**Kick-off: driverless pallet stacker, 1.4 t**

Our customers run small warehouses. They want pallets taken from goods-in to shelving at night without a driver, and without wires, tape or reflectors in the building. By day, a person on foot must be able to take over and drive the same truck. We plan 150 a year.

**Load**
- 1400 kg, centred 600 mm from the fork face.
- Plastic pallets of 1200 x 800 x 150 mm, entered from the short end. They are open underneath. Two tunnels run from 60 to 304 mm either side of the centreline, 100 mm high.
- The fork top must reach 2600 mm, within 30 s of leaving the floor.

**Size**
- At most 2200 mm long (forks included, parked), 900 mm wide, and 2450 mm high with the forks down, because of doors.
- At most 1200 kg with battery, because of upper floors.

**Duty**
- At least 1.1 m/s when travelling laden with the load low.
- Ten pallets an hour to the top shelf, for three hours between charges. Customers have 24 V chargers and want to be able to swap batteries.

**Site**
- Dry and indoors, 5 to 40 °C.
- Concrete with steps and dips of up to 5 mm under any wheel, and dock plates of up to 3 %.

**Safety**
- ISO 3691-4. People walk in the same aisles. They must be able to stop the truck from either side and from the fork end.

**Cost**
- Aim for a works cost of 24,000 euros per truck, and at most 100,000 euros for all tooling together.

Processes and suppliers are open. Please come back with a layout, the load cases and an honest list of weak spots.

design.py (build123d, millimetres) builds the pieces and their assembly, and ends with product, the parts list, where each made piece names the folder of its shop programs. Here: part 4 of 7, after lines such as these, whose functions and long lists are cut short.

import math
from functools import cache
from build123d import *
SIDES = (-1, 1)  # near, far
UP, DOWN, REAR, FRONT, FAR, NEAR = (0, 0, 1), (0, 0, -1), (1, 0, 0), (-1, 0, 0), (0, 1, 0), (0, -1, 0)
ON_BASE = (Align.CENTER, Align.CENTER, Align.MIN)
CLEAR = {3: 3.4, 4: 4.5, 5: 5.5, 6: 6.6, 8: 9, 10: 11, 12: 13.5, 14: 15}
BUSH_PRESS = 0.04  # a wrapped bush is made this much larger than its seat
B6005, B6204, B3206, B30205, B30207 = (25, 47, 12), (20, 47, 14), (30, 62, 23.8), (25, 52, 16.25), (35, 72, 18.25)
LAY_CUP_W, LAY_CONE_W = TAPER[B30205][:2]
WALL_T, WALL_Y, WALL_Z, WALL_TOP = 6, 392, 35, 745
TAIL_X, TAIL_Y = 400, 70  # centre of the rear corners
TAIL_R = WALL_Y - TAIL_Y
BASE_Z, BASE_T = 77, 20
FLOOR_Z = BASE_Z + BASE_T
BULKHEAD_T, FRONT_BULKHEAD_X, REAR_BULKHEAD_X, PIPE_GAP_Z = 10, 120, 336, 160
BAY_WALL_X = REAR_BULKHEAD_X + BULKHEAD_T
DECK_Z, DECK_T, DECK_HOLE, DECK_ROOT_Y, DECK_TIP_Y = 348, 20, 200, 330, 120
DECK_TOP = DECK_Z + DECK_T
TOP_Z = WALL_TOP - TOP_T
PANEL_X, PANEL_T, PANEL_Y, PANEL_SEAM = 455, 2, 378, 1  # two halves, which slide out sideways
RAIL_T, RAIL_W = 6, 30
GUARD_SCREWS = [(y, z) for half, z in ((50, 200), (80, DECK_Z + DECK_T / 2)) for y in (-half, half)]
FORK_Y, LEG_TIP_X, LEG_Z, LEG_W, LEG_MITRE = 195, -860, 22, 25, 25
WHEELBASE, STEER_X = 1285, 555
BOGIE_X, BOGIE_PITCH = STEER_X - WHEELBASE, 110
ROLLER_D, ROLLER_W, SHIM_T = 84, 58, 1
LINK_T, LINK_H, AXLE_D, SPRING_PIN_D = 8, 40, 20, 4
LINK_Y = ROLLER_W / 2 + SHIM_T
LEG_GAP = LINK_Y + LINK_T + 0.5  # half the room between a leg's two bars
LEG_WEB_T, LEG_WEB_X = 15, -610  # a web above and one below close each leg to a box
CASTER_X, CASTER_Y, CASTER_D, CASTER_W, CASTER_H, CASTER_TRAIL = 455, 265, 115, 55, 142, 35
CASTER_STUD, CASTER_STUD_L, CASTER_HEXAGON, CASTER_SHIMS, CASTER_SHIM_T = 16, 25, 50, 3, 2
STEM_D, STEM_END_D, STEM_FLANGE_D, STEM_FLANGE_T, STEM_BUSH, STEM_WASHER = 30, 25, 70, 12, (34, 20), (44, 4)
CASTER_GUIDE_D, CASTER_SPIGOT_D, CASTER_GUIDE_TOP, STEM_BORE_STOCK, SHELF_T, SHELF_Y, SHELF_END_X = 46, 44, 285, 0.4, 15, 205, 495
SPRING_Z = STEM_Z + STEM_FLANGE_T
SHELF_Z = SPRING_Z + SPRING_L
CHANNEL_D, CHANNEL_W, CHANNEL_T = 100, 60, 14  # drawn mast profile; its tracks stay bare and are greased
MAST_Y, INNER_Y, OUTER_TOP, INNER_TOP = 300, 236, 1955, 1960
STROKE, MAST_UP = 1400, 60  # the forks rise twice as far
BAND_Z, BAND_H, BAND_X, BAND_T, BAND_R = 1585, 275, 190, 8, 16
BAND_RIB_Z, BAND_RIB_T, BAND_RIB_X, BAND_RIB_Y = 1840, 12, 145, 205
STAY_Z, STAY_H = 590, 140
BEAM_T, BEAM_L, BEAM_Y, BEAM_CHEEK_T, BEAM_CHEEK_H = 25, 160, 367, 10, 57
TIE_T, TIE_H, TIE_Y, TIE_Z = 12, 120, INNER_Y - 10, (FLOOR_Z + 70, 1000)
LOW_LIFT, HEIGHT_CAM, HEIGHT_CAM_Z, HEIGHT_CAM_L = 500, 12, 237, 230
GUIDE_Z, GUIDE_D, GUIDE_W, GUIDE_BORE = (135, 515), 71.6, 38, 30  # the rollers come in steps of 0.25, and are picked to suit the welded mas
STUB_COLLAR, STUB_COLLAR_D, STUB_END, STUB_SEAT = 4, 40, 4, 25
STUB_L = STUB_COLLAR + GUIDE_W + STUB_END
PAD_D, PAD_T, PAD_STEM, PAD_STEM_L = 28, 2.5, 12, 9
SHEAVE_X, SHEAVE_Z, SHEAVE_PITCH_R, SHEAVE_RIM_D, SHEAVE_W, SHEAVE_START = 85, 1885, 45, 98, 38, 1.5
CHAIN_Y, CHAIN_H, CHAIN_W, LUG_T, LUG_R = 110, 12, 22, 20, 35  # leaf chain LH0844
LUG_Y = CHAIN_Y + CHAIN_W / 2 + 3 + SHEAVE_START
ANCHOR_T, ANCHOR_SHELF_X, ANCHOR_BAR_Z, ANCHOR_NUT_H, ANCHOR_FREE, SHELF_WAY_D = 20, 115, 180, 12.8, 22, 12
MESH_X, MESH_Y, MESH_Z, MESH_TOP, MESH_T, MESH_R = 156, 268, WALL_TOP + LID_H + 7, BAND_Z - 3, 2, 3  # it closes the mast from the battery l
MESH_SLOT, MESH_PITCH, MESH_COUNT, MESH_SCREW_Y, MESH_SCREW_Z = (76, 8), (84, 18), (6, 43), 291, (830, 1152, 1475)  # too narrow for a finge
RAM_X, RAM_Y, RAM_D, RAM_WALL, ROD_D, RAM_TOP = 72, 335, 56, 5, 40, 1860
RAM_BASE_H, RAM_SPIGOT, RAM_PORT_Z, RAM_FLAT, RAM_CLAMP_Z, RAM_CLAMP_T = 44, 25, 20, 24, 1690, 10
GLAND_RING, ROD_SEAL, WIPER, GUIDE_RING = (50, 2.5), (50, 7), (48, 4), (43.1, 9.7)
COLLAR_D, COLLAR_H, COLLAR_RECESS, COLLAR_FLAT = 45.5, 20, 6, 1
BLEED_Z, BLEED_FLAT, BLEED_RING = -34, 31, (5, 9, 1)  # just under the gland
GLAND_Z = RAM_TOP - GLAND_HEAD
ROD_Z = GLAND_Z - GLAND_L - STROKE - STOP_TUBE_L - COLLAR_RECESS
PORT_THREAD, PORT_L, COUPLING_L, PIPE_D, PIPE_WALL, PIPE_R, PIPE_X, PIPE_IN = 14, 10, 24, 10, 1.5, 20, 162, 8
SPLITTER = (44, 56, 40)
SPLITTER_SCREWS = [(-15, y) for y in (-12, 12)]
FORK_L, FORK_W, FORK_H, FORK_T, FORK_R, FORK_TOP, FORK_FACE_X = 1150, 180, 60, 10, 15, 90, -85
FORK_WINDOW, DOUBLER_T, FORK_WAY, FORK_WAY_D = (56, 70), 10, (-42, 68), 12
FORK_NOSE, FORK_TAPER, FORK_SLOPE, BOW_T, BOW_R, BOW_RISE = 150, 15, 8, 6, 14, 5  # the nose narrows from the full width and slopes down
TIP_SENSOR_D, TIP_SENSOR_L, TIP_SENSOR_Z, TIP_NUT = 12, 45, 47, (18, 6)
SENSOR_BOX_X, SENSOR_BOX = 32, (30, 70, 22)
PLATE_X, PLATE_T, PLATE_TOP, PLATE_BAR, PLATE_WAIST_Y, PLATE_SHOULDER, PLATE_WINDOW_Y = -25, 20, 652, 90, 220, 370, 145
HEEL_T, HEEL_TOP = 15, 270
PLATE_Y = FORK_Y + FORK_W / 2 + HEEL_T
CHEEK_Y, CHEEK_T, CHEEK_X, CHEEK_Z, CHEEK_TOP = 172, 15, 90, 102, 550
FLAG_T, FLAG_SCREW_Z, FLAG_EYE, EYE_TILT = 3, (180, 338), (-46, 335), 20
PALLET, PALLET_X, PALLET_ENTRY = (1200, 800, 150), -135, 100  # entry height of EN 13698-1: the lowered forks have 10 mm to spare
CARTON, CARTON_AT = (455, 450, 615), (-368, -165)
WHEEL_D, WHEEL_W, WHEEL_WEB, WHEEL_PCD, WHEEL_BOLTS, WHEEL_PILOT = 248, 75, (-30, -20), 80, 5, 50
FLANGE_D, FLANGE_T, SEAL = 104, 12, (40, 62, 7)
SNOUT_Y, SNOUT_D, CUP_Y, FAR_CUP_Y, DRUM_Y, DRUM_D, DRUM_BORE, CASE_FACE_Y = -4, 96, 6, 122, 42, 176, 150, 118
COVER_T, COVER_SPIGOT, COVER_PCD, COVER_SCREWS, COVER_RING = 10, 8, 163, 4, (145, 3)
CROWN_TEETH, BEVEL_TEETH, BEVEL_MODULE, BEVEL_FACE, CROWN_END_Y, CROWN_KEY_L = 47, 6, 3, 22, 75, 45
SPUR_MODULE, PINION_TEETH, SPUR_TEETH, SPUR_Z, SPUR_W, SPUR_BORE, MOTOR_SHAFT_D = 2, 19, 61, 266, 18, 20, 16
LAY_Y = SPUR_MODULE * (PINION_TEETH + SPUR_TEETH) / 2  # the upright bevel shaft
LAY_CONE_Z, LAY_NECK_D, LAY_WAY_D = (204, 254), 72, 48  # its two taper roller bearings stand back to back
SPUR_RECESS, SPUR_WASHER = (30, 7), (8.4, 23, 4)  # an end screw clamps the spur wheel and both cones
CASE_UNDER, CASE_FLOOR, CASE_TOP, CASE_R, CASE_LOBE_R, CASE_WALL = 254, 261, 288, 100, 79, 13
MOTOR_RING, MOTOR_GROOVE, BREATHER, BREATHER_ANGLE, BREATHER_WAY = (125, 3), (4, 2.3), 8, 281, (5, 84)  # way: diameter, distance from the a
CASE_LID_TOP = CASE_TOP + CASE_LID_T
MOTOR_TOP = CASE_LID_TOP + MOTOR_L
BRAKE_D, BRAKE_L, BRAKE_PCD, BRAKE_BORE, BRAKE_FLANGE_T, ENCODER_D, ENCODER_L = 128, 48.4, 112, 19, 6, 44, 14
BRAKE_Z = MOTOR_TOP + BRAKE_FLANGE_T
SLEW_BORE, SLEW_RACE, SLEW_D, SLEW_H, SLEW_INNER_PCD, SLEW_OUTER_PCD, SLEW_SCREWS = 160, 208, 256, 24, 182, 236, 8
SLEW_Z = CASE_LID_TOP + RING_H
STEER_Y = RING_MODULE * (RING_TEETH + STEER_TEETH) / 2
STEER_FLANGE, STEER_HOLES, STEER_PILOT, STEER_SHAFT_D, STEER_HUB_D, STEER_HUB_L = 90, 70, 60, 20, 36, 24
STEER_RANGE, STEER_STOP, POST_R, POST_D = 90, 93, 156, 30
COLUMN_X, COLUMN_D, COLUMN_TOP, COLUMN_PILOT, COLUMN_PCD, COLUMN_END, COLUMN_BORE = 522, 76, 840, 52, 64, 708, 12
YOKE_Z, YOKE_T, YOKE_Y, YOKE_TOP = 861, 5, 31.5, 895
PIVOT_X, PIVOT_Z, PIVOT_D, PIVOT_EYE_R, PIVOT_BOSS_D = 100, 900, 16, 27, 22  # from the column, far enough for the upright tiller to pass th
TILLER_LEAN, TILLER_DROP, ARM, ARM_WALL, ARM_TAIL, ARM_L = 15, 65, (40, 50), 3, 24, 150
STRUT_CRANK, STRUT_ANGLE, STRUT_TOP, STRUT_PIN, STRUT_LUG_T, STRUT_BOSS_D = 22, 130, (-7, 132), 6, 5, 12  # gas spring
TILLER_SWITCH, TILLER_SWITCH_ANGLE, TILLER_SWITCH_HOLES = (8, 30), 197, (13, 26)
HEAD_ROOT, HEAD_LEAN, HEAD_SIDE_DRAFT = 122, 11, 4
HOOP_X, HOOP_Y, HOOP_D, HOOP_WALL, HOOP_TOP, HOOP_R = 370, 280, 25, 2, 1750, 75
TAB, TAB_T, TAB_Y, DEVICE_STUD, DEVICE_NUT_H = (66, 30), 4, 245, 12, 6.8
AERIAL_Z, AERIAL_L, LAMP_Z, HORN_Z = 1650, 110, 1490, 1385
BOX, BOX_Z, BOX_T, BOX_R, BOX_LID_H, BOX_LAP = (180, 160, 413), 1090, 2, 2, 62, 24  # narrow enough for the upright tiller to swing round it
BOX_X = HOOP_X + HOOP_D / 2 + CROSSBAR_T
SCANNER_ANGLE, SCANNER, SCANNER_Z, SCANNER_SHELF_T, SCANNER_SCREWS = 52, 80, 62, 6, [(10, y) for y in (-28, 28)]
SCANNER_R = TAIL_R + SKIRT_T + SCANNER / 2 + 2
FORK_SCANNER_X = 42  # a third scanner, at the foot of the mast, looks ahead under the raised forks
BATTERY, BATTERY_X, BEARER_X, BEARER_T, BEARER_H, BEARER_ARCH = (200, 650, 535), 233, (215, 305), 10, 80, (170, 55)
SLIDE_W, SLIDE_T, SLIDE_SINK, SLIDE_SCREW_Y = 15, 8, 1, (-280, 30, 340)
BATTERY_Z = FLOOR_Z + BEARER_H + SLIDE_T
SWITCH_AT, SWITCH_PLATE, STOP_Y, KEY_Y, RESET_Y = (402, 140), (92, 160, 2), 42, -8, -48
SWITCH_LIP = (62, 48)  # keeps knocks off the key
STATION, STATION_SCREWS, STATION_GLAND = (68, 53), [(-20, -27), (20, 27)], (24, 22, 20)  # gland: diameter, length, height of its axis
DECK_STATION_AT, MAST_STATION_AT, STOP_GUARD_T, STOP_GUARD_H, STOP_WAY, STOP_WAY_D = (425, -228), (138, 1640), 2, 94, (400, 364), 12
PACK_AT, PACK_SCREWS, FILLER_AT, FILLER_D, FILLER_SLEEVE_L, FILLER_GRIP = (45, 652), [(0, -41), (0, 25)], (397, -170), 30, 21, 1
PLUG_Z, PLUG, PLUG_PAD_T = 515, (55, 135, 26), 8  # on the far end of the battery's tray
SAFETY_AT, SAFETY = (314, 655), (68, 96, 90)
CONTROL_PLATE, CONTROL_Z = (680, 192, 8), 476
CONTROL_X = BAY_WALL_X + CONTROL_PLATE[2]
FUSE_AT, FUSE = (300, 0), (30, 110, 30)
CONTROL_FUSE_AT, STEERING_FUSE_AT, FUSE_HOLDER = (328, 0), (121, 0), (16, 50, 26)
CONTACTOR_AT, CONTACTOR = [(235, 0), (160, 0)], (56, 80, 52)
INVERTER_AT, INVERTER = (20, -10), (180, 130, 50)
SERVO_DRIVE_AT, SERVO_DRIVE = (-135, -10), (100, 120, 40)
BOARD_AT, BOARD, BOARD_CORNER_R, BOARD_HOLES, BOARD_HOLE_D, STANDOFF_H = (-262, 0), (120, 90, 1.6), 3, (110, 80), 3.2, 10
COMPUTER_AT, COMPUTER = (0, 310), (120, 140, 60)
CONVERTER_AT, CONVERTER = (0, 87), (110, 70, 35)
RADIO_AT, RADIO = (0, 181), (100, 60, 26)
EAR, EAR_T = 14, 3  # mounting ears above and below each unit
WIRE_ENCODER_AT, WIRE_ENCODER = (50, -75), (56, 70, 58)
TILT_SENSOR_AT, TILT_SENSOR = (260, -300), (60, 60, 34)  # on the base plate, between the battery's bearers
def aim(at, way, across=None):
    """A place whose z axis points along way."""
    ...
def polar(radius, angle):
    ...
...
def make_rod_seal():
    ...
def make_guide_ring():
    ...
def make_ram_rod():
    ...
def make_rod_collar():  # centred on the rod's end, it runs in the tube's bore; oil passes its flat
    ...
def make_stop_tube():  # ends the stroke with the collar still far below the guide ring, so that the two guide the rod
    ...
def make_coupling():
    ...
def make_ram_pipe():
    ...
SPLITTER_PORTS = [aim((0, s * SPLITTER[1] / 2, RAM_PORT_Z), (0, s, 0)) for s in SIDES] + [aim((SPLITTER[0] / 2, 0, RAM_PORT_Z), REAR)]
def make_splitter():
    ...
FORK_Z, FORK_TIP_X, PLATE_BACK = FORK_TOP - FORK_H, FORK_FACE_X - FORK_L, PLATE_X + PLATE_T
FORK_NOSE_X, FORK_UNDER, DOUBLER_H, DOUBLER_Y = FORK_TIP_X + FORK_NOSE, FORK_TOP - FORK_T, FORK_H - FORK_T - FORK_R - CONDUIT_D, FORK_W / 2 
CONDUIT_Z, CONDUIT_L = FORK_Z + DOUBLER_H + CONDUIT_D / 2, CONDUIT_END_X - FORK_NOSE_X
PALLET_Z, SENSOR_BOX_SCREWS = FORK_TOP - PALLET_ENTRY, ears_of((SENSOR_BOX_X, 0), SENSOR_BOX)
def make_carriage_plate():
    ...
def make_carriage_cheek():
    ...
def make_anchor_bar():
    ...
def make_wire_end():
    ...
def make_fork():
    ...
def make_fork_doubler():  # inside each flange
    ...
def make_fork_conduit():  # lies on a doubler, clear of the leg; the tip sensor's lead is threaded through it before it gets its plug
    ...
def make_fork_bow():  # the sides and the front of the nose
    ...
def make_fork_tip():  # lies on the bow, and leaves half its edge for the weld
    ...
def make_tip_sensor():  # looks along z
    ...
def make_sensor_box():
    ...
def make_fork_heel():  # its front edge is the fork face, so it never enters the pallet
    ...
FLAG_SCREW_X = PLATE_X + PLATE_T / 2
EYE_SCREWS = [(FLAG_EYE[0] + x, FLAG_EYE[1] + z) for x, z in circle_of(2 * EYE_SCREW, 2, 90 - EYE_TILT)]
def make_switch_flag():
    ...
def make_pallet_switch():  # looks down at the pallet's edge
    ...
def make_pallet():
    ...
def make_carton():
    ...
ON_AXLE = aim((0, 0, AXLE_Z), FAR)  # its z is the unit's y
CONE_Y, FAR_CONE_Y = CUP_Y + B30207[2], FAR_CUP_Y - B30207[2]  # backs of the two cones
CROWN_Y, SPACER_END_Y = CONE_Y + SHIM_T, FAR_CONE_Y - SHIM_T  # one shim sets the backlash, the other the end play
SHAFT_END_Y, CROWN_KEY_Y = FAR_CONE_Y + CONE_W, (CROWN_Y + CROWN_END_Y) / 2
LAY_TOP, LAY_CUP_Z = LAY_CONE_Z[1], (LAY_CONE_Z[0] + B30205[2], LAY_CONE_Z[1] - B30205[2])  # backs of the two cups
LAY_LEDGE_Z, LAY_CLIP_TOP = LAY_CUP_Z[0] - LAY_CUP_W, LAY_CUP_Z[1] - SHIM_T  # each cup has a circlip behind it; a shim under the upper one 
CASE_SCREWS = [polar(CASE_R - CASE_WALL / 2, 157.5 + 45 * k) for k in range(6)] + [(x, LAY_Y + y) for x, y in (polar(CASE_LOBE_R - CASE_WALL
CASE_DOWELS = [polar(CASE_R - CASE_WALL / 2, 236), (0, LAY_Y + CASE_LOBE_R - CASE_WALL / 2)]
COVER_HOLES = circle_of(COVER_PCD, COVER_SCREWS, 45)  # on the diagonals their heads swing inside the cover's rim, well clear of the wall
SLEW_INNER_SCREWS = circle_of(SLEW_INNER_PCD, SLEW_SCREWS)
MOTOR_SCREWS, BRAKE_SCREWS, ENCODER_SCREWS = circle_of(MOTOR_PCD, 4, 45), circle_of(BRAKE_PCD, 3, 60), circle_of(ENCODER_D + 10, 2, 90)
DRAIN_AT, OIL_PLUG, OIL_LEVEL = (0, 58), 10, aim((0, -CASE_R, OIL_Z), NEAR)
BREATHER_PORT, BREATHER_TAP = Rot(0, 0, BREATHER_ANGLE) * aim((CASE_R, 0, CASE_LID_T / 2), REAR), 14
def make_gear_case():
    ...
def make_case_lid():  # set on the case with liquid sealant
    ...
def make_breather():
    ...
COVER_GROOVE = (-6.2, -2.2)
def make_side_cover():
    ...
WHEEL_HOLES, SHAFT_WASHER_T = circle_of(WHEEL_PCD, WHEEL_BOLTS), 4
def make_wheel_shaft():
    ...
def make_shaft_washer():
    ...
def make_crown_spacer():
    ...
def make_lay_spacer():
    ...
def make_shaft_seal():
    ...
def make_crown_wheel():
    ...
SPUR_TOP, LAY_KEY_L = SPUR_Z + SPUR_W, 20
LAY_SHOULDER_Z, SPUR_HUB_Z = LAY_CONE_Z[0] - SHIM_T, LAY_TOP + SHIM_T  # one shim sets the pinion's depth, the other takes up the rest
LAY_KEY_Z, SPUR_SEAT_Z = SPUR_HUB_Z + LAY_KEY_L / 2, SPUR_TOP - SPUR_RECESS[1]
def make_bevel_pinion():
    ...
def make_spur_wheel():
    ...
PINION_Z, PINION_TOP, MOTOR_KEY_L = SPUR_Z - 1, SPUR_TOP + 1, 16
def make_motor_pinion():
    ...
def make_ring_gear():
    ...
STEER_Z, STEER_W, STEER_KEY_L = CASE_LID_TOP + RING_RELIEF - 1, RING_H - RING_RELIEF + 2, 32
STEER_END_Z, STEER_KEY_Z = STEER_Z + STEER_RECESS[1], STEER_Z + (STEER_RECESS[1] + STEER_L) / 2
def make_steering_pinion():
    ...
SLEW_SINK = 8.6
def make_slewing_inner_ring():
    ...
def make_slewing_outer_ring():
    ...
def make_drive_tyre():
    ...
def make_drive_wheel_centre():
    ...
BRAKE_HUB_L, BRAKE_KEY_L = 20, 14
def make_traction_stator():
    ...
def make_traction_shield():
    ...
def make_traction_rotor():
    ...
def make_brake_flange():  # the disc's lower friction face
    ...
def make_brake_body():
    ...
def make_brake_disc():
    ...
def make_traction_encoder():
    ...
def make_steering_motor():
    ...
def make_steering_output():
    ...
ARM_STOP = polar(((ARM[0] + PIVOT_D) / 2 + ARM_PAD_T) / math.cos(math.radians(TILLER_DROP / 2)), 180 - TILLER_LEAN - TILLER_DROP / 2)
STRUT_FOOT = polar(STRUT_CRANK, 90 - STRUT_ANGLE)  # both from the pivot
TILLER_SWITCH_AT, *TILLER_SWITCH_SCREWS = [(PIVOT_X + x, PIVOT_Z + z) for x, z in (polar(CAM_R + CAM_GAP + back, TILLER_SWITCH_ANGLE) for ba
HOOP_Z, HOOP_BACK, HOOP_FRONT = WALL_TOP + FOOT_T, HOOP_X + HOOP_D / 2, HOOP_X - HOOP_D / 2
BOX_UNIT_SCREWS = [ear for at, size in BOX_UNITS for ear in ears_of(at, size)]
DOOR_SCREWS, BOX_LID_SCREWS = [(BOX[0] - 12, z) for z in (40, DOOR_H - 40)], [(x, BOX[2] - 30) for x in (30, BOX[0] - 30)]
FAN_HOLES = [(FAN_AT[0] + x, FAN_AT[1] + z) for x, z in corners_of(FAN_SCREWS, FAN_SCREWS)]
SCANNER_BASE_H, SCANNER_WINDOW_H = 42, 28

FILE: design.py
@cache
def make_scanner_window():
    with BuildPart() as window:
        with Locations((5, 0, SCANNER_BASE_H)):
            Cone(31, 34, SCANNER_WINDOW_H, align=ON_BASE)
    return window.part


# ---------------------------------------------------------------- supply and controls

CELL_TOP, BATTERY_POSTS = BATTERY[2] - 24, [(45, 272), (-45, 272)]  # plus, minus
PLUG_Y, PLUG_SCREWS = BATTERY[1] / 2 + PLUG_PAD_T, ears_of((0, PLUG_Z - BATTERY_Z), PLUG)


@cache
def make_battery_tray():
    x, y = BATTERY[0] / 2, BATTERY[1] / 2
    with BuildPart() as tray:
        block(-x, x, -y, y, 0, BATTERY[2], 6)
        block(4 - x, x - 4, 4 - y, y - 4, 4, BATTERY[2], 2, Mode.SUBTRACT)
        drill(22, 2 * y, [aim((0, y, BATTERY[2] - 16), FAR)])
        for u, _ in BATTERY_POSTS:  # its leads leave below the rim
            block(u - 12, u + 12, y - 4, y, CELL_TOP - 4, BATTERY[2], mode=Mode.SUBTRACT)
        block(-20, 20, y, PLUG_Y, PLUG_SCREWS[0][1] - 10, PLUG_SCREWS[1][1] + 10)
        drill(5, PLUG_PAD_T + 1, [aim((u, PLUG_Y, z), FAR) for u, z in PLUG_SCREWS])
    return tray.part


@cache
def make_battery_cells():
    x, y, pitch = BATTERY[0] / 2 - 4, BATTERY[1] / 2 - 4, (BATTERY[1] - 8) / 6
    with BuildPart() as cells:  # twelve cells in two rows, with their links and filler caps
        block(-x, x, -y, y, 4, CELL_TOP - 8, 2)
        with Locations((0, 0, CELL_TOP - 8)):
            with GridLocations(x, pitch, 2, 6):
                Box(x - 3, pitch - 3, 8, align=ON_BASE)
        with Locations((0, 0, CELL_TOP)):
            with GridLocations(x + 50, pitch, 2, 6):
                Cylinder(13, 14, align=ON_BASE)
            with GridLocations(x - 16, pitch, 2, 5):
                Box(20, 70, 9, align=ON_BASE)
            with Locations((0, 30 - y)):
                Box(x, 20, 9, align=ON_BASE)
        for at in BATTERY_POSTS:
            disc(20, CELL_TOP, CELL_TOP + 16, at)
    return cells.part


def wall_unit(size, screw, radius=4):
    """A box with a mounting ear above and below."""
    across, high, deep = size
    ear = min(12, across / 2 - 1)
    block(-across / 2, across / 2, -high / 2, high / 2, 0, deep, radius)
    block(-ear, ear, -high / 2 - EAR, high / 2 + EAR, 0, EAR_T, 3)
    drill(CLEAR[screw], EAR_T, [(y, z, EAR_T) for y, z in ears_of((0, 0), size)])


STUD_H = 12


def studs(size, points):
    for at in points:
        disc(8, size[2], size[2] + STUD_H, at)
        disc(15, size[2], size[2] + 4, at)


INVERTER_STUDS = dict(plus=(70, 45), minus=(35, 45), u=(0, 45), v=(-30, 45), w=(-60, 45))
CONTACTOR_STUDS, FUSE_STUDS = [(14, 18), (-14, 18)], [(0, 38), (0, -38)]


@cache
def make_inverter():
    with BuildPart() as inverter:
        wall_unit(INVERTER, 5, 8)
        studs(INVERTER, INVERTER_STUDS.values())
        block(-60, 20, -48, -22, INVERTER[2], INVERTER[2] + STUD_H, 3)  # 35-way socket
    return inverter.part


@cache
def make_servo_drive():
    with BuildPart() as drive:
        wall_unit(SERVO_DRIVE, 5)
        for z in (-42, 42):
            block(-38, 38, z - 8, z + 8, SERVO_DRIVE[2], SERVO_DRIVE[2] + STUD_H, 1)
    return drive.part


@cache
def make_contactor():
    with BuildPart() as contactor:
        wall_unit(CONTACTOR, 5, 12)
        studs(CONTACTOR, CONTACTOR_STUDS)
        for s in SIDES:
            block(s * 10 - 3, s * 10 + 3, -26, -24, CONTACTOR[2], CONTACTOR[2] + 8)  # coil tabs
            block(s * 10 - 3, s * 10 + 3, -12, -10, CONTACTOR[2], CONTACTOR[2] + 8)  # mirror contact
    return contactor.part


@cache
def make_fuse():
    with BuildPart() as fuse:
        wall_unit(FUSE, 5)
        studs(FUSE, FUSE_STUDS)
        block(-11, 11, -22, 22, FUSE[2], FUSE[2] + 9, 2)
    return fuse.part


FUSE_TABS = [(0, 16), (0, -16)]


@cache
def make_fuse_holder():
    with BuildPart() as holder:
        wall_unit(FUSE_HOLDER, 5, 1)
        for y, z in FUSE_TABS:
            block(y - 3, y + 3, z - 1, z + 1, FUSE_HOLDER[2], FUSE_HOLDER[2] + STUD_H)
        block(-6, 6, -10, 10, FUSE_HOLDER[2], FUSE_HOLDER[2] + 6, 1)
    return holder.part


@cache
def make_safety_controller():
    with BuildPart() as controller:
        wall_unit(SAFETY, 5, 2)
    return controller.part


@cache
def make_battery_plug():
    with BuildPart() as plug:
        wall_unit(PLUG, 5)
        block(-PLUG[0] / 2 - 3, PLUG[0] / 2 + 3, -10, 10, EAR_T, PLUG[2] + 3, 2)
    return plug.part


@cache
def make_computer():
    with BuildPart() as computer:
        wall_unit(COMPUTER, 4)
        with Locations((0, 0, COMPUTER[2])):
            with GridLocations(10, 1, COMPUTER[0] // 10 - 1, 1):
                Box(6, COMPUTER[1] + 2, 28, mode=Mode.SUBTRACT)
    return computer.part


@cache
def make_converter():
    with BuildPart() as converter:
        wall_unit(CONVERTER, 4)
        block(-30, 30, -32, -20, CONVERTER[2], CONVERTER[2] + 10, 1)
    return converter.part


@cache
def make_radio():
    with BuildPart() as radio:
        wall_unit(RADIO, 4)
    return radio.part


CONTROL_UNITS = [(FUSE_AT, FUSE), (CONTROL_FUSE_AT, FUSE_HOLDER), (STEERING_FUSE_AT, FUSE_HOLDER), *[(at, CONTACTOR) for at in CONTACTOR_AT], (INVERTER_AT, INVERTER), (SERVO_DRIVE_AT, SERVO_DRIVE)]
CONTROL_UNIT_SCREWS = [ear for at, size in CONTROL_UNITS for ear in ears_of(at, size)]
BOARD_SCREWS = [(BOARD_AT[0] + y, BOARD_AT[1] + z) for y, z in corners_of(*BOARD_HOLES)]


@cache
def make_control_plate():
    with BuildPart() as plate:
        with BuildSketch():
            RectangleRounded(*CONTROL_PLATE[:2], 6)
            pierce(CLEAR[6], CONTROL_SCREWS)
            pierce(5, CONTROL_UNIT_SCREWS)
            pierce(3, BOARD_SCREWS)
        extrude(amount=CONTROL_PLATE[2])
    return plate.part


@cache
def make_interface_board():
    with BuildPart() as board:
        with BuildSketch():
            RectangleRounded(*BOARD[:2], BOARD_CORNER_R)
            pierce(BOARD_HOLE_D, corners_of(*BOARD_HOLES))
        extrude(amount=BOARD[2])
    return board.part


@cache
def make_standoff():
    with BuildPart() as standoff:
        disc(6.5, 0, STANDOFF_H)
        chamfer(standoff.edges().filter_by(GeomType.CIRCLE), 0.44)
        with BuildSketch():
            RegularPolygon(5.5 / 2, 6, major_radius=False, rotation=30)
        extrude(amount=STANDOFF_H, mode=Mode.INTERSECT)
        drill(3, 6, [(0, 0, STANDOFF_H)])
        spin(*shank(3, 6), (1.5, -0.75), (1.2, -0.75), (1.2, 0), (0, 0))
    return standoff.part


PACK_DEEP, MANIFOLD, TANK, PUMP_MOTOR_L, PUMP_MOTOR_DROP = 102, (60, 142, 80), (360, 142), 165, 14
PACK_PORT, FILLER_THREAD, FILLER_NECK = (-20, -84, 70), 22, (FILLER_AT[1] - PACK_AT[0], TANK[1] / 2 + 5, FILLER_AT[0] - BAY_WALL_X)
PUMP_STUDS = [(MANIFOLD[0] / 2 + PUMP_MOTOR_L, z - PUMP_MOTOR_DROP, PACK_DEEP / 2 + 20) for z in (-22, 22)]


@cache
def make_power_unit():
    half, high, tank = MANIFOLD[0] / 2, MANIFOLD[1] / 2, TANK[1] / 2
    with BuildPart() as unit:
        block(-half, half, -high, high, 0, MANIFOLD[2])  # gear pump and check valve
        disc(30, MANIFOLD[2], PACK_DEEP, (0, -8))  # coil of the lowering valve
        disc(18, MANIFOLD[2], PACK_DEEP - 8, (0, 54))  # relief valve
        block(-12, 12, PACK_PORT[1] - 10, -high, PACK_PORT[2] - 10, PACK_PORT[2] + 10)  # elbow in the pressure port G3/8
        with Locations(aim(PACK_PORT, REAR)):
            Cylinder(9, -PACK_PORT[0], align=ON_BASE)
        extrude(Plane.YZ.offset(-half) * outline((-tank, 1, 16), (tank, 1, 16), (tank, PACK_DEEP, 16), (-tank, PACK_DEEP, 16)), TANK[0], dir=FRONT)
        with Locations(aim(FILLER_NECK, NEAR)):
            Cylinder(FILLER_D / 2, 10, align=ON_BASE)
        drill(FILLER_THREAD, 16, [aim(FILLER_NECK, FAR)])
        with Locations(aim((half, -PUMP_MOTOR_DROP, PACK_DEEP / 2), REAR)):
            Cylinder(PACK_DEEP / 2 - 1, PUMP_MOTOR_L, align=ON_BASE)  # motor
        with Locations(*[aim(at, REAR) for at in PUMP_STUDS]):
            Cylinder(4, STUD_H, align=ON_BASE)
        drill(OIL_WAY, 20, [aim(PACK_PORT, FRONT)])
        drill(CLEAR[8], MANIFOLD[2], [(y, z, MANIFOLD[2]) for y, z in PACK_SCREWS])
    return unit.part


@cache
def make_filler_cap():
    high = WALL_TOP - PACK_AT[1] - FILLER_NECK[1]
    with BuildPart() as cap:  # flush with the top deck
        spin(*shank(FILLER_THREAD, 12), (FILLER_THREAD / 2, 0), (FILLER_D / 2 - 1, 0), (FILLER_D / 2 - 1, high, 1), (0, high))
        hexagon(10, high - 7, high, Mode.SUBTRACT)
    return cap.part


@cache
def make_switch_plate():
    t, (wide, high) = SWITCH_PLATE[2], SWITCH_LIP
    y = -SWITCH_PLATE[1] / 2 - 1.5 * t
    with BuildPart() as plate:
        with BuildSketch():
            RectangleRounded(*SWITCH_PLATE[:2], 8)
            pierce(CLEAR[4], SWITCH_SCREWS)
            pierce(22.3, [(0, STOP_Y), (0, KEY_Y), (0, RESET_Y)])
        extrude(amount=t)
        extrude(Plane.YZ * strip(t, t, (y + 10, t / 2), (y, t / 2), (y, high)), wide / 2, both=True)
    return plate.part


PANEL_THREAD, PANEL_NECK, PANEL_DEEP, COLLAR, NUT_D, NUT_H = 22, 13, 47, (29.5, 11), 29, 6  # 22 mm panel devices, IEC 60947-5-1


@cache
def make_stop_body():
    with BuildPart() as body:
        spin((0, -PANEL_NECK), (PANEL_THREAD / 2, -PANEL_NECK), (PANEL_THREAD / 2, 0), (COLLAR[0] / 2, 0), (COLLAR[0] / 2, COLLAR[1], 1.2), (9.17, COLLAR[1]), (9.17, 5), (0, 5))
    return body.part


@cache
def make_stop_head():
    with BuildPart() as head:
        spin((0, 10.2), (9, 10.2), (9, 20), (20, 20, 1.5), (20, 39, 9.5), (0, 39))
    return head.part


@cache
def make_stop_contacts():
    with BuildPart() as contacts:
        block(-COLLAR[0] / 2, COLLAR[0] / 2, -COLLAR[0] / 2, COLLAR[0] / 2, -PANEL_NECK - 6, -PANEL_NECK, 2)
        for x in (-5, 5):
            block(x - 4.85, x + 4.85, -19, 19, -PANEL_DEEP, -PANEL_NECK - 6)
            with Locations(*[(x, y, 8 - PANEL_DEEP) for y in (-19, 19)]):
                Box(4.5, 12, 4.5, mode=Mode.SUBTRACT)
            drill(6.5, 1, [aim((x, y, -PANEL_DEEP), DOWN) for y in (-14, 14)])
    return contacts.part


STATION_EAR = 4  # what lies under its screws' heads


@cache
def make_station_box():
    half, high = STATION[0] / 2, STATION[1]
    with BuildPart() as box:
        block(-half, half, -half, half, 0, high, 5)
        fillet(box.faces().sort_by(Axis.Z)[-1].edges(), 2)
        with Locations((0, 0, high)):
            add(make_stop_body())
        drill(CLEAR[4], high, [(x, y, high) for x, y in STATION_SCREWS])
        drill(8, high - STATION_EAR, [(x, y, high) for x, y in STATION_SCREWS])
    return box.part


@cache
def make_station_gland():
    across, length, _ = STATION_GLAND
    with BuildPart() as gland:  # M20
        spin((0, 0), (across / 2, 0), (across / 2, 3), (10, 3), (10, length, 4), (0, length))
        hexagon(across - 3, 8, length - 5)
    return gland.part


@cache
def make_stop_guard():  # keeps passing loads off the near emergency stop
    t, half = STOP_GUARD_T, STATION[0] / 2
    y = -half - 1.5 * t
    with BuildPart() as guard:
        extrude(Plane.YZ * strip(t, t, (half, t / 2), (y, t / 2), (y, STOP_GUARD_H)), half, both=True)
        fillet(guard.edges().filter_by(Axis.Y).group_by(Axis.Z)[-1], 10)
        drill(CLEAR[4], t, [(x, y, t) for x, y in STATION_SCREWS])
        drill(STATION_GLAND[0] + 1, 2 * t, [aim((0, y - t, t + STATION_GLAND[2]), NEAR)])
    return guard.part


@cache
def make_key_switch():
    with BuildPart() as switch:
        disc(COLLAR[0], 0, 9)
        disc(PANEL_THREAD, -PANEL_NECK, 0)
        block(-7, 7, -7, 7, -PANEL_DEEP, -PANEL_NECK, 1)
        extrude(Plane.XZ * outline(*both_sides((4, 9), (4, 16), (11, 18, 4), (11, 38, 8))), 1, both=True)
    return switch.part


@cache
def make_panel_nut():
    with BuildPart() as nut:
        disc(NUT_D, -SWITCH_PLATE[2] - NUT_H, -SWITCH_PLATE[2])
        drill(PANEL_THREAD, 2 * NUT_H, [(0, 0, 0)])
        drill(NUT_D / 10, 2 * NUT_H, [(x, y, 0) for x, y in circle_of(NUT_D, 12)])
    return nut.part


@cache
def make_wire_encoder():
    with BuildPart() as encoder:
        wall_unit(WIRE_ENCODER, 5, 8)
        disc(10, WIRE_ENCODER[2], WIRE_ENCODER[2] + 6)
    return encoder.part


@cache
def make_tilt_sensor():
    with BuildPart() as sensor:
        wall_unit(TILT_SENSOR, 5)
    return sensor.part


# ---------------------------------------------------------------- places

ACROSS, ALONG, TURNED, FLIPPED = Location(Plane.YZ), Location(Plane.XZ), Rot(0, 0, 180), Rot(180, 0, 0)
INNER, CARRIAGE = Pos(0, 0, MAST_UP), Pos(0, 0, 2 * MAST_UP)
UNIT = Pos(STEER_X, 0, 0)
AXLE, ROTOR, LAY = UNIT * ON_AXLE, UNIT * Rot(0, 0, 90), UNIT * Pos(0, LAY_Y, 0) * Rot(0, 0, 90)
COVER, STEERING = AXLE * Pos(0, 0, CASE_FACE_Y), Pos(STEER_X, STEER_Y, 0)
STEERING_SHAFT = STEERING * Rot(0, 0, -90)
COLUMN, PIVOT = Pos(COLUMN_X, 0, 0), Pos(COLUMN_X + PIVOT_X, 0, PIVOT_Z)
TILLER = PIVOT * Rot(0, TILLER_LEAN, 0)
HEAD_FRAME = TILLER * Pos(0, 0, HEAD_ROOT) * Rot(0, HEAD_LEAN, 0)
SHELLS = {"front": HEAD_FRAME * aim((0, 0, 0), FRONT, NEAR), "rear": HEAD_FRAME * ACROSS}
STRUT_LOW, STRUT_HIGH = (PIVOT * Pos(STRUT_FOOT[0], 0, STRUT_FOOT[1])).position, (TILLER * Pos(STRUT_TOP[0], 0, STRUT_TOP[1])).position
STRUT_WAY = (STRUT_HIGH - STRUT_LOW).normalized()
HOOP, CABINET, CONTROLS = Pos(HOOP_X, 0, 0), Pos(BOX_X, 0, BOX_Z), aim((CONTROL_X, 0, CONTROL_Z), REAR)
PACK, SWITCHES, SPLIT = aim((BAY_WALL_X, *PACK_AT), REAR), Pos(*SWITCH_AT, WALL_TOP + SWITCH_PLATE[2]), Pos(PIPE_X, 0, FLOOR_Z)
RAMS = [Pos(RAM_X, s * RAM_Y, 0) for s in SIDES]
ROLLERS = [aim((BOGIE_X + t * BOGIE_PITCH / 2, s * FORK_Y, ROLLER_Z), FAR) for s in SIDES for t in SIDES]
CASTERS = [Pos(CASTER_X, s * CASTER_Y, 0) for s in SIDES]
SCANNERS, FORK_SCANNER = [corner_place(s, SCANNER_R, SCANNER_Z) for s in SIDES], Pos(FORK_SCANNER_X, 0, FLOOR_Z) * TURNED
FORKS = [CARRIAGE * Pos(0, s * FORK_Y, 0) for s in SIDES]
TIP_SENSORS = [at * aim((FORK_TIP_X + 0.5, 0, TIP_SENSOR_Z), FRONT) for at in FORKS]
TILLER_SWITCH_PLACE = COLUMN * Pos(0, YOKE_Y - YOKE_T, 0) * ALONG * Pos(*TILLER_SWITCH_AT, 0) * Rot(0, 0, TILLER_SWITCH_ANGLE)
GUIDE_STUBS = [frame * aim((CHANNEL_D / 2, s * y, z), (0, s, 0)) for frame, y in ((INNER, INNER_Y), (CARRIAGE, CHEEK_Y)) for s in SIDES for z in GUIDE_Z]
SHEAVE_STUBS = [INNER * aim((SHEAVE_X, s * LUG_Y, SHEAVE_Z), (0, -s, 0)) for s in SIDES]
ANCHORS = [frame * Pos(SHEAVE_X + k * SHEAVE_PITCH_R, s * CHAIN_Y, z) for frame, k, z in ((CARRIAGE, -1, ANCHOR_BAR_Z), (Pos(), 1, BAND_Z)) for s in SIDES]
FLAG = CARRIAGE * Pos(0, -PLATE_Y, 0) * ALONG
AERIAL = aim((HOOP_BACK + TAB_T, -TAB_Y, AERIAL_Z), REAR)
LAMP, HORN = (aim((HOOP_FRONT - TAB_T, TAB_Y, z), FRONT) for z in (LAMP_Z, HORN_Z))
# The lobe of the case lid meets a post three degrees beyond the steering range.
POST_ANGLE = STEER_STOP + math.degrees(math.acos((POST_R ** 2 + LAY_Y ** 2 - (CASE_LOBE_R + POST_D / 2) ** 2) / (2 * POST_R * LAY_Y)))
PINS = [PIVOT, PIVOT * Pos(ARM_STOP[0], 0, ARM_STOP[1])]
BLEEDS = [at * aim((BLEED_FLAT, 0, GLAND_Z + BLEED_Z), REAR) for at in RAMS]
CABINET_NUTS = [*[aim((0, y, z), FRONT) for y, z in BOX_UNIT_SCREWS], *[aim((x, BOX_T - BOX[1] / 2, z), FAR) for x, z in FAN_HOLES + DOOR_SCREWS + BOX_LID_SCREWS],
                *[aim((x, BOX[1] / 2 - BOX_T, z), NEAR) for x, z in DOOR_SCREWS + BOX_LID_SCREWS]]
STATIONS, ON_STATION = [Pos(*DECK_STATION_AT, WALL_TOP + STOP_GUARD_T), MAST_STATION], aim((0, -STATION[0] / 2, STATION_GLAND[2]), NEAR)
MAST_SWITCH_PLACE = aim((FRONT_BULKHEAD_X, MAST_SWITCH_Y, MAST_SWITCH_Z), FRONT)
WHEEL_BEARINGS, LAY_BEARINGS = [AXLE * Pos(0, 0, CUP_Y), AXLE * Pos(0, 0, FAR_CUP_Y) * FLIPPED], [LAY * Pos(0, 0, LAY_CUP_Z[0]) * FLIPPED, LAY * Pos(0, 0, LAY_CUP_Z[1])]
GUIDE = (GUIDE_BORE, GUIDE_D, GUIDE_W)
RAM_WASHER, PACK_SCREW_L = (13, 35, 5), MANIFOLD[2] + BULKHEAD_T

if __name__ == "__main__":
    assembly = Compound(children=[
        Pos(0, 0, BASE_Z) * make_base_plate(),  # Base plate-1
        *[Pos(LEG_TIP_X, s * FORK_Y + t * (LEG_GAP + LEG_W / 2), LEG_Z) * make_leg_bar() for s in SIDES for t in SIDES],  # Leg bar
        *[Pos(0, s * FORK_Y, z) * make_leg_web() for s in SIDES for z in (LEG_Z, BASE_Z - LEG_WEB_T)],  # Leg web
        Pos() * make_side_wall_near(),  # Side wall near-1
        Pos() * make_side_wall_far(),  # Side wall far-1
        Pos() * make_skirt(),  # Skirt-1
        Pos(FRONT_BULKHEAD_X, 0, 0) * ACROSS * make_front_bulkhead(),  # Front bulkhead-1
        Pos(REAR_BULKHEAD_X, 0, 0) * ACROSS * make_rear_bulkhead(),  # Rear bulkhead-1
        Pos(0, 0, DECK_Z) * make_drive_deck(),  # Drive deck-1
        Pos(0, 0, TOP_Z) * make_top_deck(),  # Top deck-1
        *[Pos(PANEL_X - RAIL_T / 2, 0, 0) * turn * ACROSS * make_panel_rail() for turn in (TURNED, Pos())],  # Panel rail
        *[Pos(CHANNEL_D, s * (MAST_Y - CHANNEL_W / 2), STAY_Z + STAY_H / 2) * ACROSS * make_mast_stay() for s in SIDES],  # Mast stay
        *[Pos(x, 0, FLOOR_Z) * ACROSS * make_battery_bearer() for x in BEARER_X],  # Battery bearer

        *[Pos(x, 0, FLOOR_Z + BEARER_H) * make_battery_slide() for x in BEARER_X],  # Battery slide
        *[Pos(x, y, BATTERY_Z - SLIDE_SINK) * make_sunk_screw(4, 16) for x in BEARER_X for y in SLIDE_SCREW_Y],  # Slide screw
        *[Pos(0, 0, SHELF_Z + SHELF_T / 2) * turn * make_caster_shelf() for turn in (FLIPPED, Pos())],  # Caster shelf
        *[at * make_caster_guide() for at in CASTERS],  # Caster guide
        *[UNIT * Pos(*polar(POST_R, 90 + s * POST_ANGLE), CASE_TOP) * make_steering_stop() for s in SIDES],  # Steering stop
        STEERING * Pos(0, 0, DECK_Z) * make_pinion_guard(),  # Pinion guard-1
        *[aim((TAIL_X + TAIL_R, y, z), REAR) * make_guard_boss() for y, z in GUARD_SCREWS[:2]],  # Guard boss
        *[at * Pos(0, 0, -SCANNER_SHELF_T) * make_scanner_shelf() for at in SCANNERS],  # Scanner shelf
        Pos(CHANNEL_D / 2, -MAST_Y, FLOOR_Z) * make_outer_channel_near(),  # Outer channel near-1
        Pos(CHANNEL_D / 2, MAST_Y, FLOOR_Z) * TURNED * make_outer_channel_far(),  # Outer channel far-1
        Pos(0, 0, BAND_Z) * make_mast_band(),  # Mast band-1
        Pos(0, 0, BAND_Z) * make_anchor_shelf(),  # Anchor shelf-1
        Pos(0, 0, BAND_RIB_Z) * make_band_rib(),  # Band rib-1
        *[at * Pos(0, 0, RAM_CLAMP_Z) * turn * make_ram_clamp() for at, turn in zip(RAMS, (TURNED, Pos()))],  # Ram clamp

        *[Pos(BOGIE_X, s * FORK_Y + t * (LINK_Y + LINK_T / 2), ROLLER_Z) * ALONG * make_bogie_link() for s in SIDES for t in SIDES],  # Bogie link
        *[at * make_roller_axle() for at in ROLLERS],  # Roller axle
        *[at * aim((0, -LINK_H / 2, t * (LINK_Y + LINK_T / 2)), FAR) * make_spring_pin(LINK_H) for at in ROLLERS for t in SIDES],  # Axle pin
        *[at * Pos(0, 0, z) * make_ring(AXLE_D, 28, SHIM_T) for at in ROLLERS for z in (-LINK_Y, ROLLER_W / 2)],  # Roller shim
        *[at * Pos(0, 0, z) * make_inner_ring(*B6204) for at in ROLLERS for z in (-ROLLER_W / 2, ROLLER_W / 2 - B6204[2])],  # Roller bearing inner ring
        *[at * Pos(0, 0, z) * make_outer_ring(*B6204) for at in ROLLERS for z in (-ROLLER_W / 2, ROLLER_W / 2 - B6204[2])],  # Roller bearing outer ring
        *[at * make_load_roller() for at in ROLLERS],  # Load roller
        *[aim((BOGIE_X, s * FORK_Y, ROLLER_Z), FAR) * make_bogie_pivot() for s in SIDES],  # Bogie pivot
        *[Pos(BOGIE_X, s * FORK_Y + t * (LEG_GAP + LEG_W / 2), ROLLER_Z + PIVOT_GROOVE_D / 2 + 25) * make_set_screw(6, 25) for s in SIDES for t in SIDES],  # Pivot set screw, thread lock
        *[at * make_caster_head() for at in CASTERS],  # Caster head
        *[at * make_caster_fork() for at in CASTERS],  # Caster fork
        *[at * aim((CASTER_TRAIL, 0, CASTER_D / 2), FAR) * make_caster_wheel() for at in CASTERS],  # Caster wheel
        *[at * Pos(0, 0, CASTER_H + k * CASTER_SHIM_T) * make_caster_shim() for at in CASTERS for k in range(CASTER_SHIMS)],  # Caster shim
        *[at * make_caster_stem() for at in CASTERS],  # Caster stem
        *[at * Pos(0, 0, SPRING_Z) * make_caster_spring() for at in CASTERS],  # Caster spring
        *[at * Pos(0, 0, z) * make_ring(STEM_D + 0.02, STEM_BUSH[0] + BUSH_PRESS, STEM_BUSH[1]) for at in CASTERS for z in (CASTER_GUIDE_Z + 2, CASTER_GUIDE_TOP - STEM_BUSH[1] - 2)],  # Stem bush
        *[at * Pos(0, 0, STEM_WASHER_Z) * make_ring(STEM_END_D, *STEM_WASHER) for at in CASTERS],  # Stem washer
        *[at * Pos(0, 0, STEM_CLIP_Z) * make_shaft_circlip(STEM_END_D) for at in CASTERS],  # Stem circlip

        *[INNER * Pos(CHANNEL_D / 2, s * INNER_Y, FLOOR_Z) * turn * make_inner_channel() for s, turn in zip(SIDES, (Pos(), TURNED))],  # Inner channel
        INNER * Pos(0, 0, INNER_TOP) * make_top_beam(),  # Top beam-1
        *[INNER * Pos(0, s * (BEAM_Y - BEAM_CHEEK_T / 2), INNER_TOP) * ALONG * make_beam_cheek() for s in SIDES],  # Beam cheek
        *[INNER * Pos(CHANNEL_D, 0, z) * ACROSS * make_inner_tie() for z in TIE_Z],  # Inner tie
        *[INNER * Pos(SHEAVE_X, y, SHEAVE_Z) * ALONG * make_sheave_lug() for y in (-LUG_Y, LUG_Y + LUG_T)],  # Sheave lug
        INNER * Pos(CHANNEL_D, 0, INNER_TOP) * ACROSS * make_beam_rib(),  # Beam rib-1
        *[INNER * Pos(SHEAVE_X, s * CHAIN_Y, SHEAVE_Z) * ALONG * make_chain_keeper() for s in SIDES],  # Chain keeper
        INNER * Pos(CHANNEL_D + HEIGHT_CAM / 2, INNER_Y - HEIGHT_CAM / 2, HEIGHT_CAM_Z) * make_height_cam(),  # Height cam-1
        MAST_SWITCH_PLACE * make_mast_switch(),  # Mast switch-1
        *[aim((FRONT_BULKHEAD_X + BULKHEAD_T, y, z), REAR) * make_sunk_screw(5, 20) for y, z in MAST_SWITCH_SCREWS],  # Mast switch screw, thread lock
        *[at * make_stub_axle() for at in GUIDE_STUBS],  # Stub axle
        *[at * make_sheave_axle() for at in SHEAVE_STUBS],  # Sheave axle
        *[at * Pos(0, 0, STUB_COLLAR + width) * make_shaft_circlip(GUIDE_BORE) for stubs, width in ((GUIDE_STUBS, GUIDE_W), (SHEAVE_STUBS, B3206[2])) for at in stubs],  # Stub circlip
        *[at * Pos(0, 0, STUB_COLLAR) * make_inner_ring(*GUIDE) for at in GUIDE_STUBS],  # Guide roller inner ring
        *[at * Pos(0, 0, STUB_COLLAR) * make_outer_ring(*GUIDE) for at in GUIDE_STUBS],  # Guide roller
        *[at * Pos(0, 0, STUB_L) * make_ring(PAD_STEM + 1, 19, SHIM_T) for at in GUIDE_STUBS],  # Pad shim
        *[at * Pos(0, 0, STUB_L + SHIM_T) * make_side_pad() for at in GUIDE_STUBS],  # Side pad
        *[at * Pos(0, 0, SHEAVE_START) * make_sheave() for at in SHEAVE_STUBS],  # Sheave
        *[at * Pos(0, 0, STUB_COLLAR) * make_inner_ring(*B3206) for at in SHEAVE_STUBS],  # Sheave bearing inner ring
        *[at * Pos(0, 0, STUB_COLLAR) * make_outer_ring(*B3206) for at in SHEAVE_STUBS],  # Sheave bearing outer ring
        *[at * Pos(0, 0, STUB_COLLAR + B3206[2]) * make_bore_circlip(B3206[1]) for at in SHEAVE_STUBS],  # Sheave circlip
        *[at * make_chain_anchor() for at in ANCHORS],  # Chain anchor
        *[at * Pos(0, 0, z) * make_nut(14, 21, ANCHOR_NUT_H) for z in (ANCHOR_T, -ANCHOR_NUT_H) for at in ANCHORS],  # Anchor nut
        Pos(CHANNEL_D, 0, 0) * make_mast_guard(),  # Mast guard-1
        *[aim((CHANNEL_D + MESH_T, s * MESH_SCREW_Y, z), REAR) * make_cap_screw(6, 12) for s in SIDES for z in MESH_SCREW_Z],  # Mast guard screw
        Pos(*WIRE_ENCODER_AT, FLOOR_Z) * Rot(0, 0, 90) * make_wire_encoder(),  # Wire encoder-1
        *[Pos(x, y, FLOOR_Z + EAR_T) * make_cap_screw(5, 10) for x, y in WIRE_ENCODER_SCREWS],  # Wire encoder screw
        Pos(*TILT_SENSOR_AT, FLOOR_Z) * make_tilt_sensor(),  # Tilt sensor-1
        *[Pos(x, y, FLOOR_Z + EAR_T) * make_cap_screw(5, 10) for x, y in ears_of(TILT_SENSOR_AT, TILT_SENSOR)],  # Tilt sensor screw

        *[at * Pos(0, 0, FLOOR_Z) * make_ram_base() for at in RAMS],  # Ram base
        *[at * Pos(0, 0, RAM_TUBE_Z) * make_ram_tube() for at in RAMS],  # Ram tube
        *[at * Pos(0, 0, GLAND_Z) * make_ram_neck() for at in RAMS],  # Ram neck
        *[at * make_ring(*BLEED_RING) for at in BLEEDS],  # Bleed ring
        *[at * Pos(0, 0, BLEED_RING[2]) * make_cap_screw(5, 6) for at in BLEEDS],  # Bleed screw
        *[at * Pos(0, 0, GLAND_Z) * make_ram_gland() for at in RAMS],  # Ram gland
        *[at * Pos(0, 0, GLAND_Z + WIPER_Z) * make_wiper() for at in RAMS],  # Wiper
        *[at * Pos(0, 0, GLAND_Z + ROD_SEAL_Z) * make_rod_seal() for at in RAMS],  # Rod seal
        *[at * Pos(0, 0, GLAND_Z + GUIDE_RING_Z) * make_guide_ring() for at in RAMS],  # Guide ring
        *[at * Pos(0, 0, GLAND_Z + GLAND_RING_Z) * make_o_ring(*GLAND_RING) for at in RAMS],  # Gland O-ring
        *[INNER * at * Pos(0, 0, ROD_Z) * make_ram_rod() for at in RAMS],  # Ram rod
        *[INNER * at * Pos(0, 0, ROD_Z) * make_rod_collar() for at in RAMS],  # Rod collar
        *[INNER * at * Pos(0, 0, ROD_Z + COLLAR_RECESS) * make_stop_tube() for at in RAMS],  # Stop tube
        *[INNER * at * Pos(0, 0, ROD_Z - COLLAR_H) * FLIPPED * make_cap_screw(12, 40) for at in RAMS],  # Collar screw, thread lock
        *[INNER * at * Pos(0, 0, INNER_TOP + BEAM_T) * make_cap_screw(12, 45) for at in RAMS],  # Rod screw, thread lock
        *[at * Pos(0, 0, BASE_Z - RAM_WASHER[2]) * make_ring(*RAM_WASHER) for at in RAMS],  # Ram washer
        *[at * Pos(0, 0, BASE_Z - RAM_WASHER[2]) * FLIPPED * make_cap_screw(12, 20) for at in RAMS],  # Ram screw, thread lock
        *[SPLIT * port * make_coupling() for port in SPLITTER_PORTS],  # Coupling
        *[at * aim((RAM_FLAT, 0, FLOOR_Z + RAM_PORT_Z), REAR) * make_coupling() for at in RAMS],  # Burst valve
        *[SPLIT * Pos(0, 0, RAM_PORT_Z) * turn * make_ram_pipe() for turn in (FLIPPED, Pos())],  # Ram pipe
        SPLIT * make_splitter(),  # Splitter-1
        *[SPLIT * Pos(x, y, SPLITTER[2]) * make_cap_screw(6, 50) for x, y in SPLITTER_SCREWS],  # Splitter screw

        CARRIAGE * Pos(PLATE_X, 0, 0) * ACROSS * make_carriage_plate(),  # Carriage plate-1
        *[CARRIAGE * Pos(0, s * (CHEEK_Y - CHEEK_T / 2), 0) * ALONG * make_carriage_cheek() for s in SIDES],  # Carriage cheek
        CARRIAGE * Pos(0, 0, ANCHOR_BAR_Z) * make_anchor_bar(),  # Anchor bar-1
        CARRIAGE * Pos(*WIRE_ENCODER_AT, ANCHOR_BAR_Z) * FLIPPED * make_wire_end(),  # Wire end-1
        *[at * make_fork() for at in FORKS],  # Fork
        *[at * Pos(0, s * DOUBLER_Y, FORK_Z) * make_fork_doubler() for at in FORKS for s in SIDES],  # Fork doubler
        *[at * aim((FORK_NOSE_X, DOUBLER_Y, CONDUIT_Z), REAR) * make_fork_conduit() for at in FORKS],  # Fork conduit
        *[at * Pos(FORK_NOSE_X, 0, 0) * make_fork_bow() for at in FORKS],  # Fork bow
        *[at * Pos(FORK_NOSE_X, 0, FORK_UNDER) * Rot(0, -FORK_SLOPE, 0) * make_fork_tip() for at in FORKS],  # Fork tip
        *[at * Pos(0, s * (FORK_W + HEEL_T) / 2, 0) * ALONG * make_fork_heel() for at in FORKS for s in SIDES],  # Fork heel
        *[at * make_tip_sensor() for at in TIP_SENSORS],  # Tip sensor
        *[at * Pos(0, 0, 0.5 - BOW_T - TIP_NUT[1]) * make_nut(TIP_SENSOR_D, *TIP_NUT) for at in TIP_SENSORS],  # Tip sensor nut
        *[at * Pos(*FORK_WAY, FORK_UNDER) * make_lead_bush(FORK_WAY_D, 6, FORK_T) for at in FORKS],  # Fork bush
        CARRIAGE * Pos(SENSOR_BOX_X, 0, ANCHOR_BAR_Z + ANCHOR_T) * make_sensor_box(),  # Sensor box-1
        *[CARRIAGE * Pos(x, y, ANCHOR_BAR_Z + ANCHOR_T + EAR_T) * make_cap_screw(4, 10) for x, y in SENSOR_BOX_SCREWS],  # Sensor box screw
        FLAG * make_switch_flag(),  # Switch flag-1
        *[FLAG * Pos(FLAG_SCREW_X, z, FLAG_T) * make_cap_screw(5, 10) for z in FLAG_SCREW_Z],  # Flag screw, thread lock
        FLAG * Pos(*FLAG_EYE, 0) * Rot(0, 0, -EYE_TILT) * make_pallet_switch(),  # Pallet switch-1
        *[FLAG * Pos(x, z, FLAG_T) * make_cap_screw(3, 10) for x, z in EYE_SCREWS],  # Pallet switch screw
        CARRIAGE * Pos(PALLET_X - PALLET[0] / 2, 0, PALLET_Z) * make_pallet(),  # Pallet-1
        CARRIAGE * Pos(*CARTON_AT, PALLET_Z + PALLET[2]) * make_carton(),  # Carton-1

        UNIT * make_gear_case(),  # Gear case-1
        UNIT * Pos(0, 0, CASE_TOP) * make_case_lid(),  # Case lid-1
        *[UNIT * Pos(x, y, CASE_LID_TOP) * make_sunk_screw(6, 20) for x, y in CASE_SCREWS],  # Case lid screw, thread lock
        *[UNIT * Pos(x, y, CASE_TOP - 10) * make_dowel(6, 20) for x, y in CASE_DOWELS],  # Case dowel
        COVER * make_side_cover(),  # Side cover-1
        COVER * Pos(0, 0, sum(COVER_GROOVE) / 2) * make_o_ring(*COVER_RING),  # Cover O-ring-1
        *[COVER * Pos(x, y, COVER_T) * make_cap_screw(6, 20) for x, y in COVER_HOLES],  # Cover screw, thread lock
        *[at * make_set_screw(OIL_PLUG, 8) for at in (COVER * Pos(*DRAIN_AT, COVER_T), UNIT * OIL_LEVEL)],  # Oil plug
        UNIT * Pos(0, 0, CASE_TOP) * BREATHER_PORT * make_breather(),  # Breather-1
        UNIT * Pos(0, 0, CASE_LID_TOP - MOTOR_GROOVE[1] / 2) * make_o_ring(*MOTOR_RING),  # Motor O-ring-1
        AXLE * make_wheel_shaft(),  # Wheel shaft-1
        AXLE * Pos(0, 0, CUP_Y - SEAL[2] - 1) * make_shaft_seal(),  # Shaft seal-1
        *[at * make_taper_cup(B30207) for at in WHEEL_BEARINGS],  # Wheel bearing cup
        *[at * make_taper_cone(B30207) for at in WHEEL_BEARINGS],  # Wheel bearing cone
        AXLE * make_crown_wheel(),  # Crown wheel-1
        AXLE * key_place(B30207[0], CROWN_KEY_Y) * make_key(B30207[0], CROWN_KEY_L),  # Crown key-1
        AXLE * Pos(0, 0, CROWN_END_Y) * make_crown_spacer(),  # Crown spacer-1
        *[AXLE * Pos(0, 0, y) * make_ring(B30207[0], 45, SHIM_T) for y in (CONE_Y, SPACER_END_Y)],  # Crown shim
        AXLE * Pos(0, 0, SHAFT_END_Y) * make_shaft_washer(),  # Shaft washer-1
        AXLE * Pos(0, 0, SHAFT_END_Y + SHAFT_WASHER_T) * make_cap_screw(10, 20),  # Shaft screw, thread lock-1
        AXLE * make_drive_wheel_centre(),  # Drive wheel centre-1
        AXLE * make_drive_tyre(),  # Drive tyre-1
        *[AXLE * Pos(x, y, WHEEL_WEB[0]) * FLIPPED * make_cap_screw(10, 20) for x, y in WHEEL_HOLES],  # Wheel screw, thread lock
        LAY * make_bevel_pinion(),  # Bevel pinion-1
        LAY * Pos(0, 0, LAY_SHOULDER_Z) * make_ring(B30205[0], 35, SHIM_T),  # Pinion shim-1
        LAY * Pos(0, 0, LAY_TOP) * make_ring(SPUR_BORE, 28, SHIM_T),  # Spur shim-1
        *[at * make_taper_cone(B30205) for at in LAY_BEARINGS],  # Lay bearing cone
        *[at * make_taper_cup(B30205) for at in LAY_BEARINGS],  # Lay bearing cup
        LAY * Pos(0, 0, LAY_CONE_Z[0] + LAY_CONE_W) * make_lay_spacer(),  # Lay spacer-1
        *[LAY * at * make_bore_circlip(B30205[1]) for at in (Pos(0, 0, LAY_CUP_Z[0]), Pos(0, 0, LAY_CLIP_TOP) * FLIPPED)],  # Lay bearing circlip
        LAY * Pos(0, 0, LAY_CLIP_TOP) * make_ring(42, B30205[1] - 0.1, SHIM_T),  # Cup shim-1
        LAY * make_spur_wheel(),  # Spur wheel-1
        LAY * key_place(SPUR_BORE, LAY_KEY_Z) * make_key(SPUR_BORE, LAY_KEY_L),  # Spur key-1
        LAY * Pos(0, 0, SPUR_SEAT_Z) * make_ring(*SPUR_WASHER),  # Spur washer-1
        LAY * Pos(0, 0, SPUR_SEAT_Z + SPUR_WASHER[2]) * make_button_screw(8, 20),  # Spur screw, thread lock-1
        UNIT * make_traction_stator(),  # Traction stator-1
        UNIT * make_traction_shield(),  # Traction shield-1
        ROTOR * make_traction_rotor(),  # Traction rotor-1
        *[UNIT * Pos(x, y, CASE_TOP) * FLIPPED * make_sunk_screw(8, 25) for x, y in MOTOR_SCREWS],  # Motor screw, thread lock
        ROTOR * make_motor_pinion(),  # Motor pinion-1
        ROTOR * key_place(MOTOR_SHAFT_D, (PINION_Z + PINION_TOP) / 2) * make_key(MOTOR_SHAFT_D, MOTOR_KEY_L),  # Motor key-1
        ROTOR * Pos(0, 0, PINION_Z) * FLIPPED * make_shaft_circlip(MOTOR_SHAFT_D),  # Motor circlip-1
        UNIT * Pos(0, 0, MOTOR_TOP) * make_brake_flange(),  # Brake flange-1
        UNIT * Pos(0, 0, BRAKE_Z) * make_brake_body(),  # Brake body-1
        ROTOR * Pos(0, 0, BRAKE_Z) * make_brake_disc(),  # Brake disc-1
        ROTOR * key_place(BRAKE_BORE, BRAKE_Z + BRAKE_HUB_L / 2) * make_key(BRAKE_BORE, BRAKE_KEY_L),  # Brake key-1
        *[UNIT * Pos(x, y, BRAKE_Z + BRAKE_L) * make_cap_screw(6, 65) for x, y in BRAKE_SCREWS],  # Brake screw, thread lock
        UNIT * Pos(0, 0, BRAKE_Z + BRAKE_L) * make_traction_encoder(),  # Traction encoder-1
        *[UNIT * Pos(x, y, BRAKE_Z + BRAKE_L + EAR_T) * make_cap_screw(3, 8) for x, y in ENCODER_SCREWS],  # Encoder screw
        UNIT * Pos(0, 0, CASE_LID_TOP) * make_ring_gear(),  # Ring gear-1
        UNIT * Pos(0, 0, SLEW_Z) * make_slewing_inner_ring(),  # Slewing inner ring-1
        UNIT * Pos(0, 0, SLEW_Z) * make_slewing_outer_ring(),  # Slewing outer ring-1
        *[UNIT * Pos(x, y, SLEW_Z + SLEW_H - SLEW_SINK) * make_cap_screw(8, 50) for x, y in SLEW_INNER_SCREWS],  # Slewing inner screw, thread lock
        *[UNIT * Pos(x, y, DECK_TOP) * make_cap_screw(8, 35) for x, y in SLEW_OUTER_SCREWS],  # Slewing outer screw, thread lock
        STEERING * Pos(0, 0, DECK_TOP) * make_steering_motor(),  # Steering motor-1
        STEERING_SHAFT * Pos(0, 0, DECK_TOP) * make_steering_output(),  # Steering output-1
        STEERING_SHAFT * Pos(0, 0, STEER_Z) * make_steering_pinion(),  # Steering pinion-1
        STEERING_SHAFT * key_place(STEER_SHAFT_D, STEER_KEY_Z) * make_key(STEER_SHAFT_D, STEER_KEY_L),  # Steering key-1
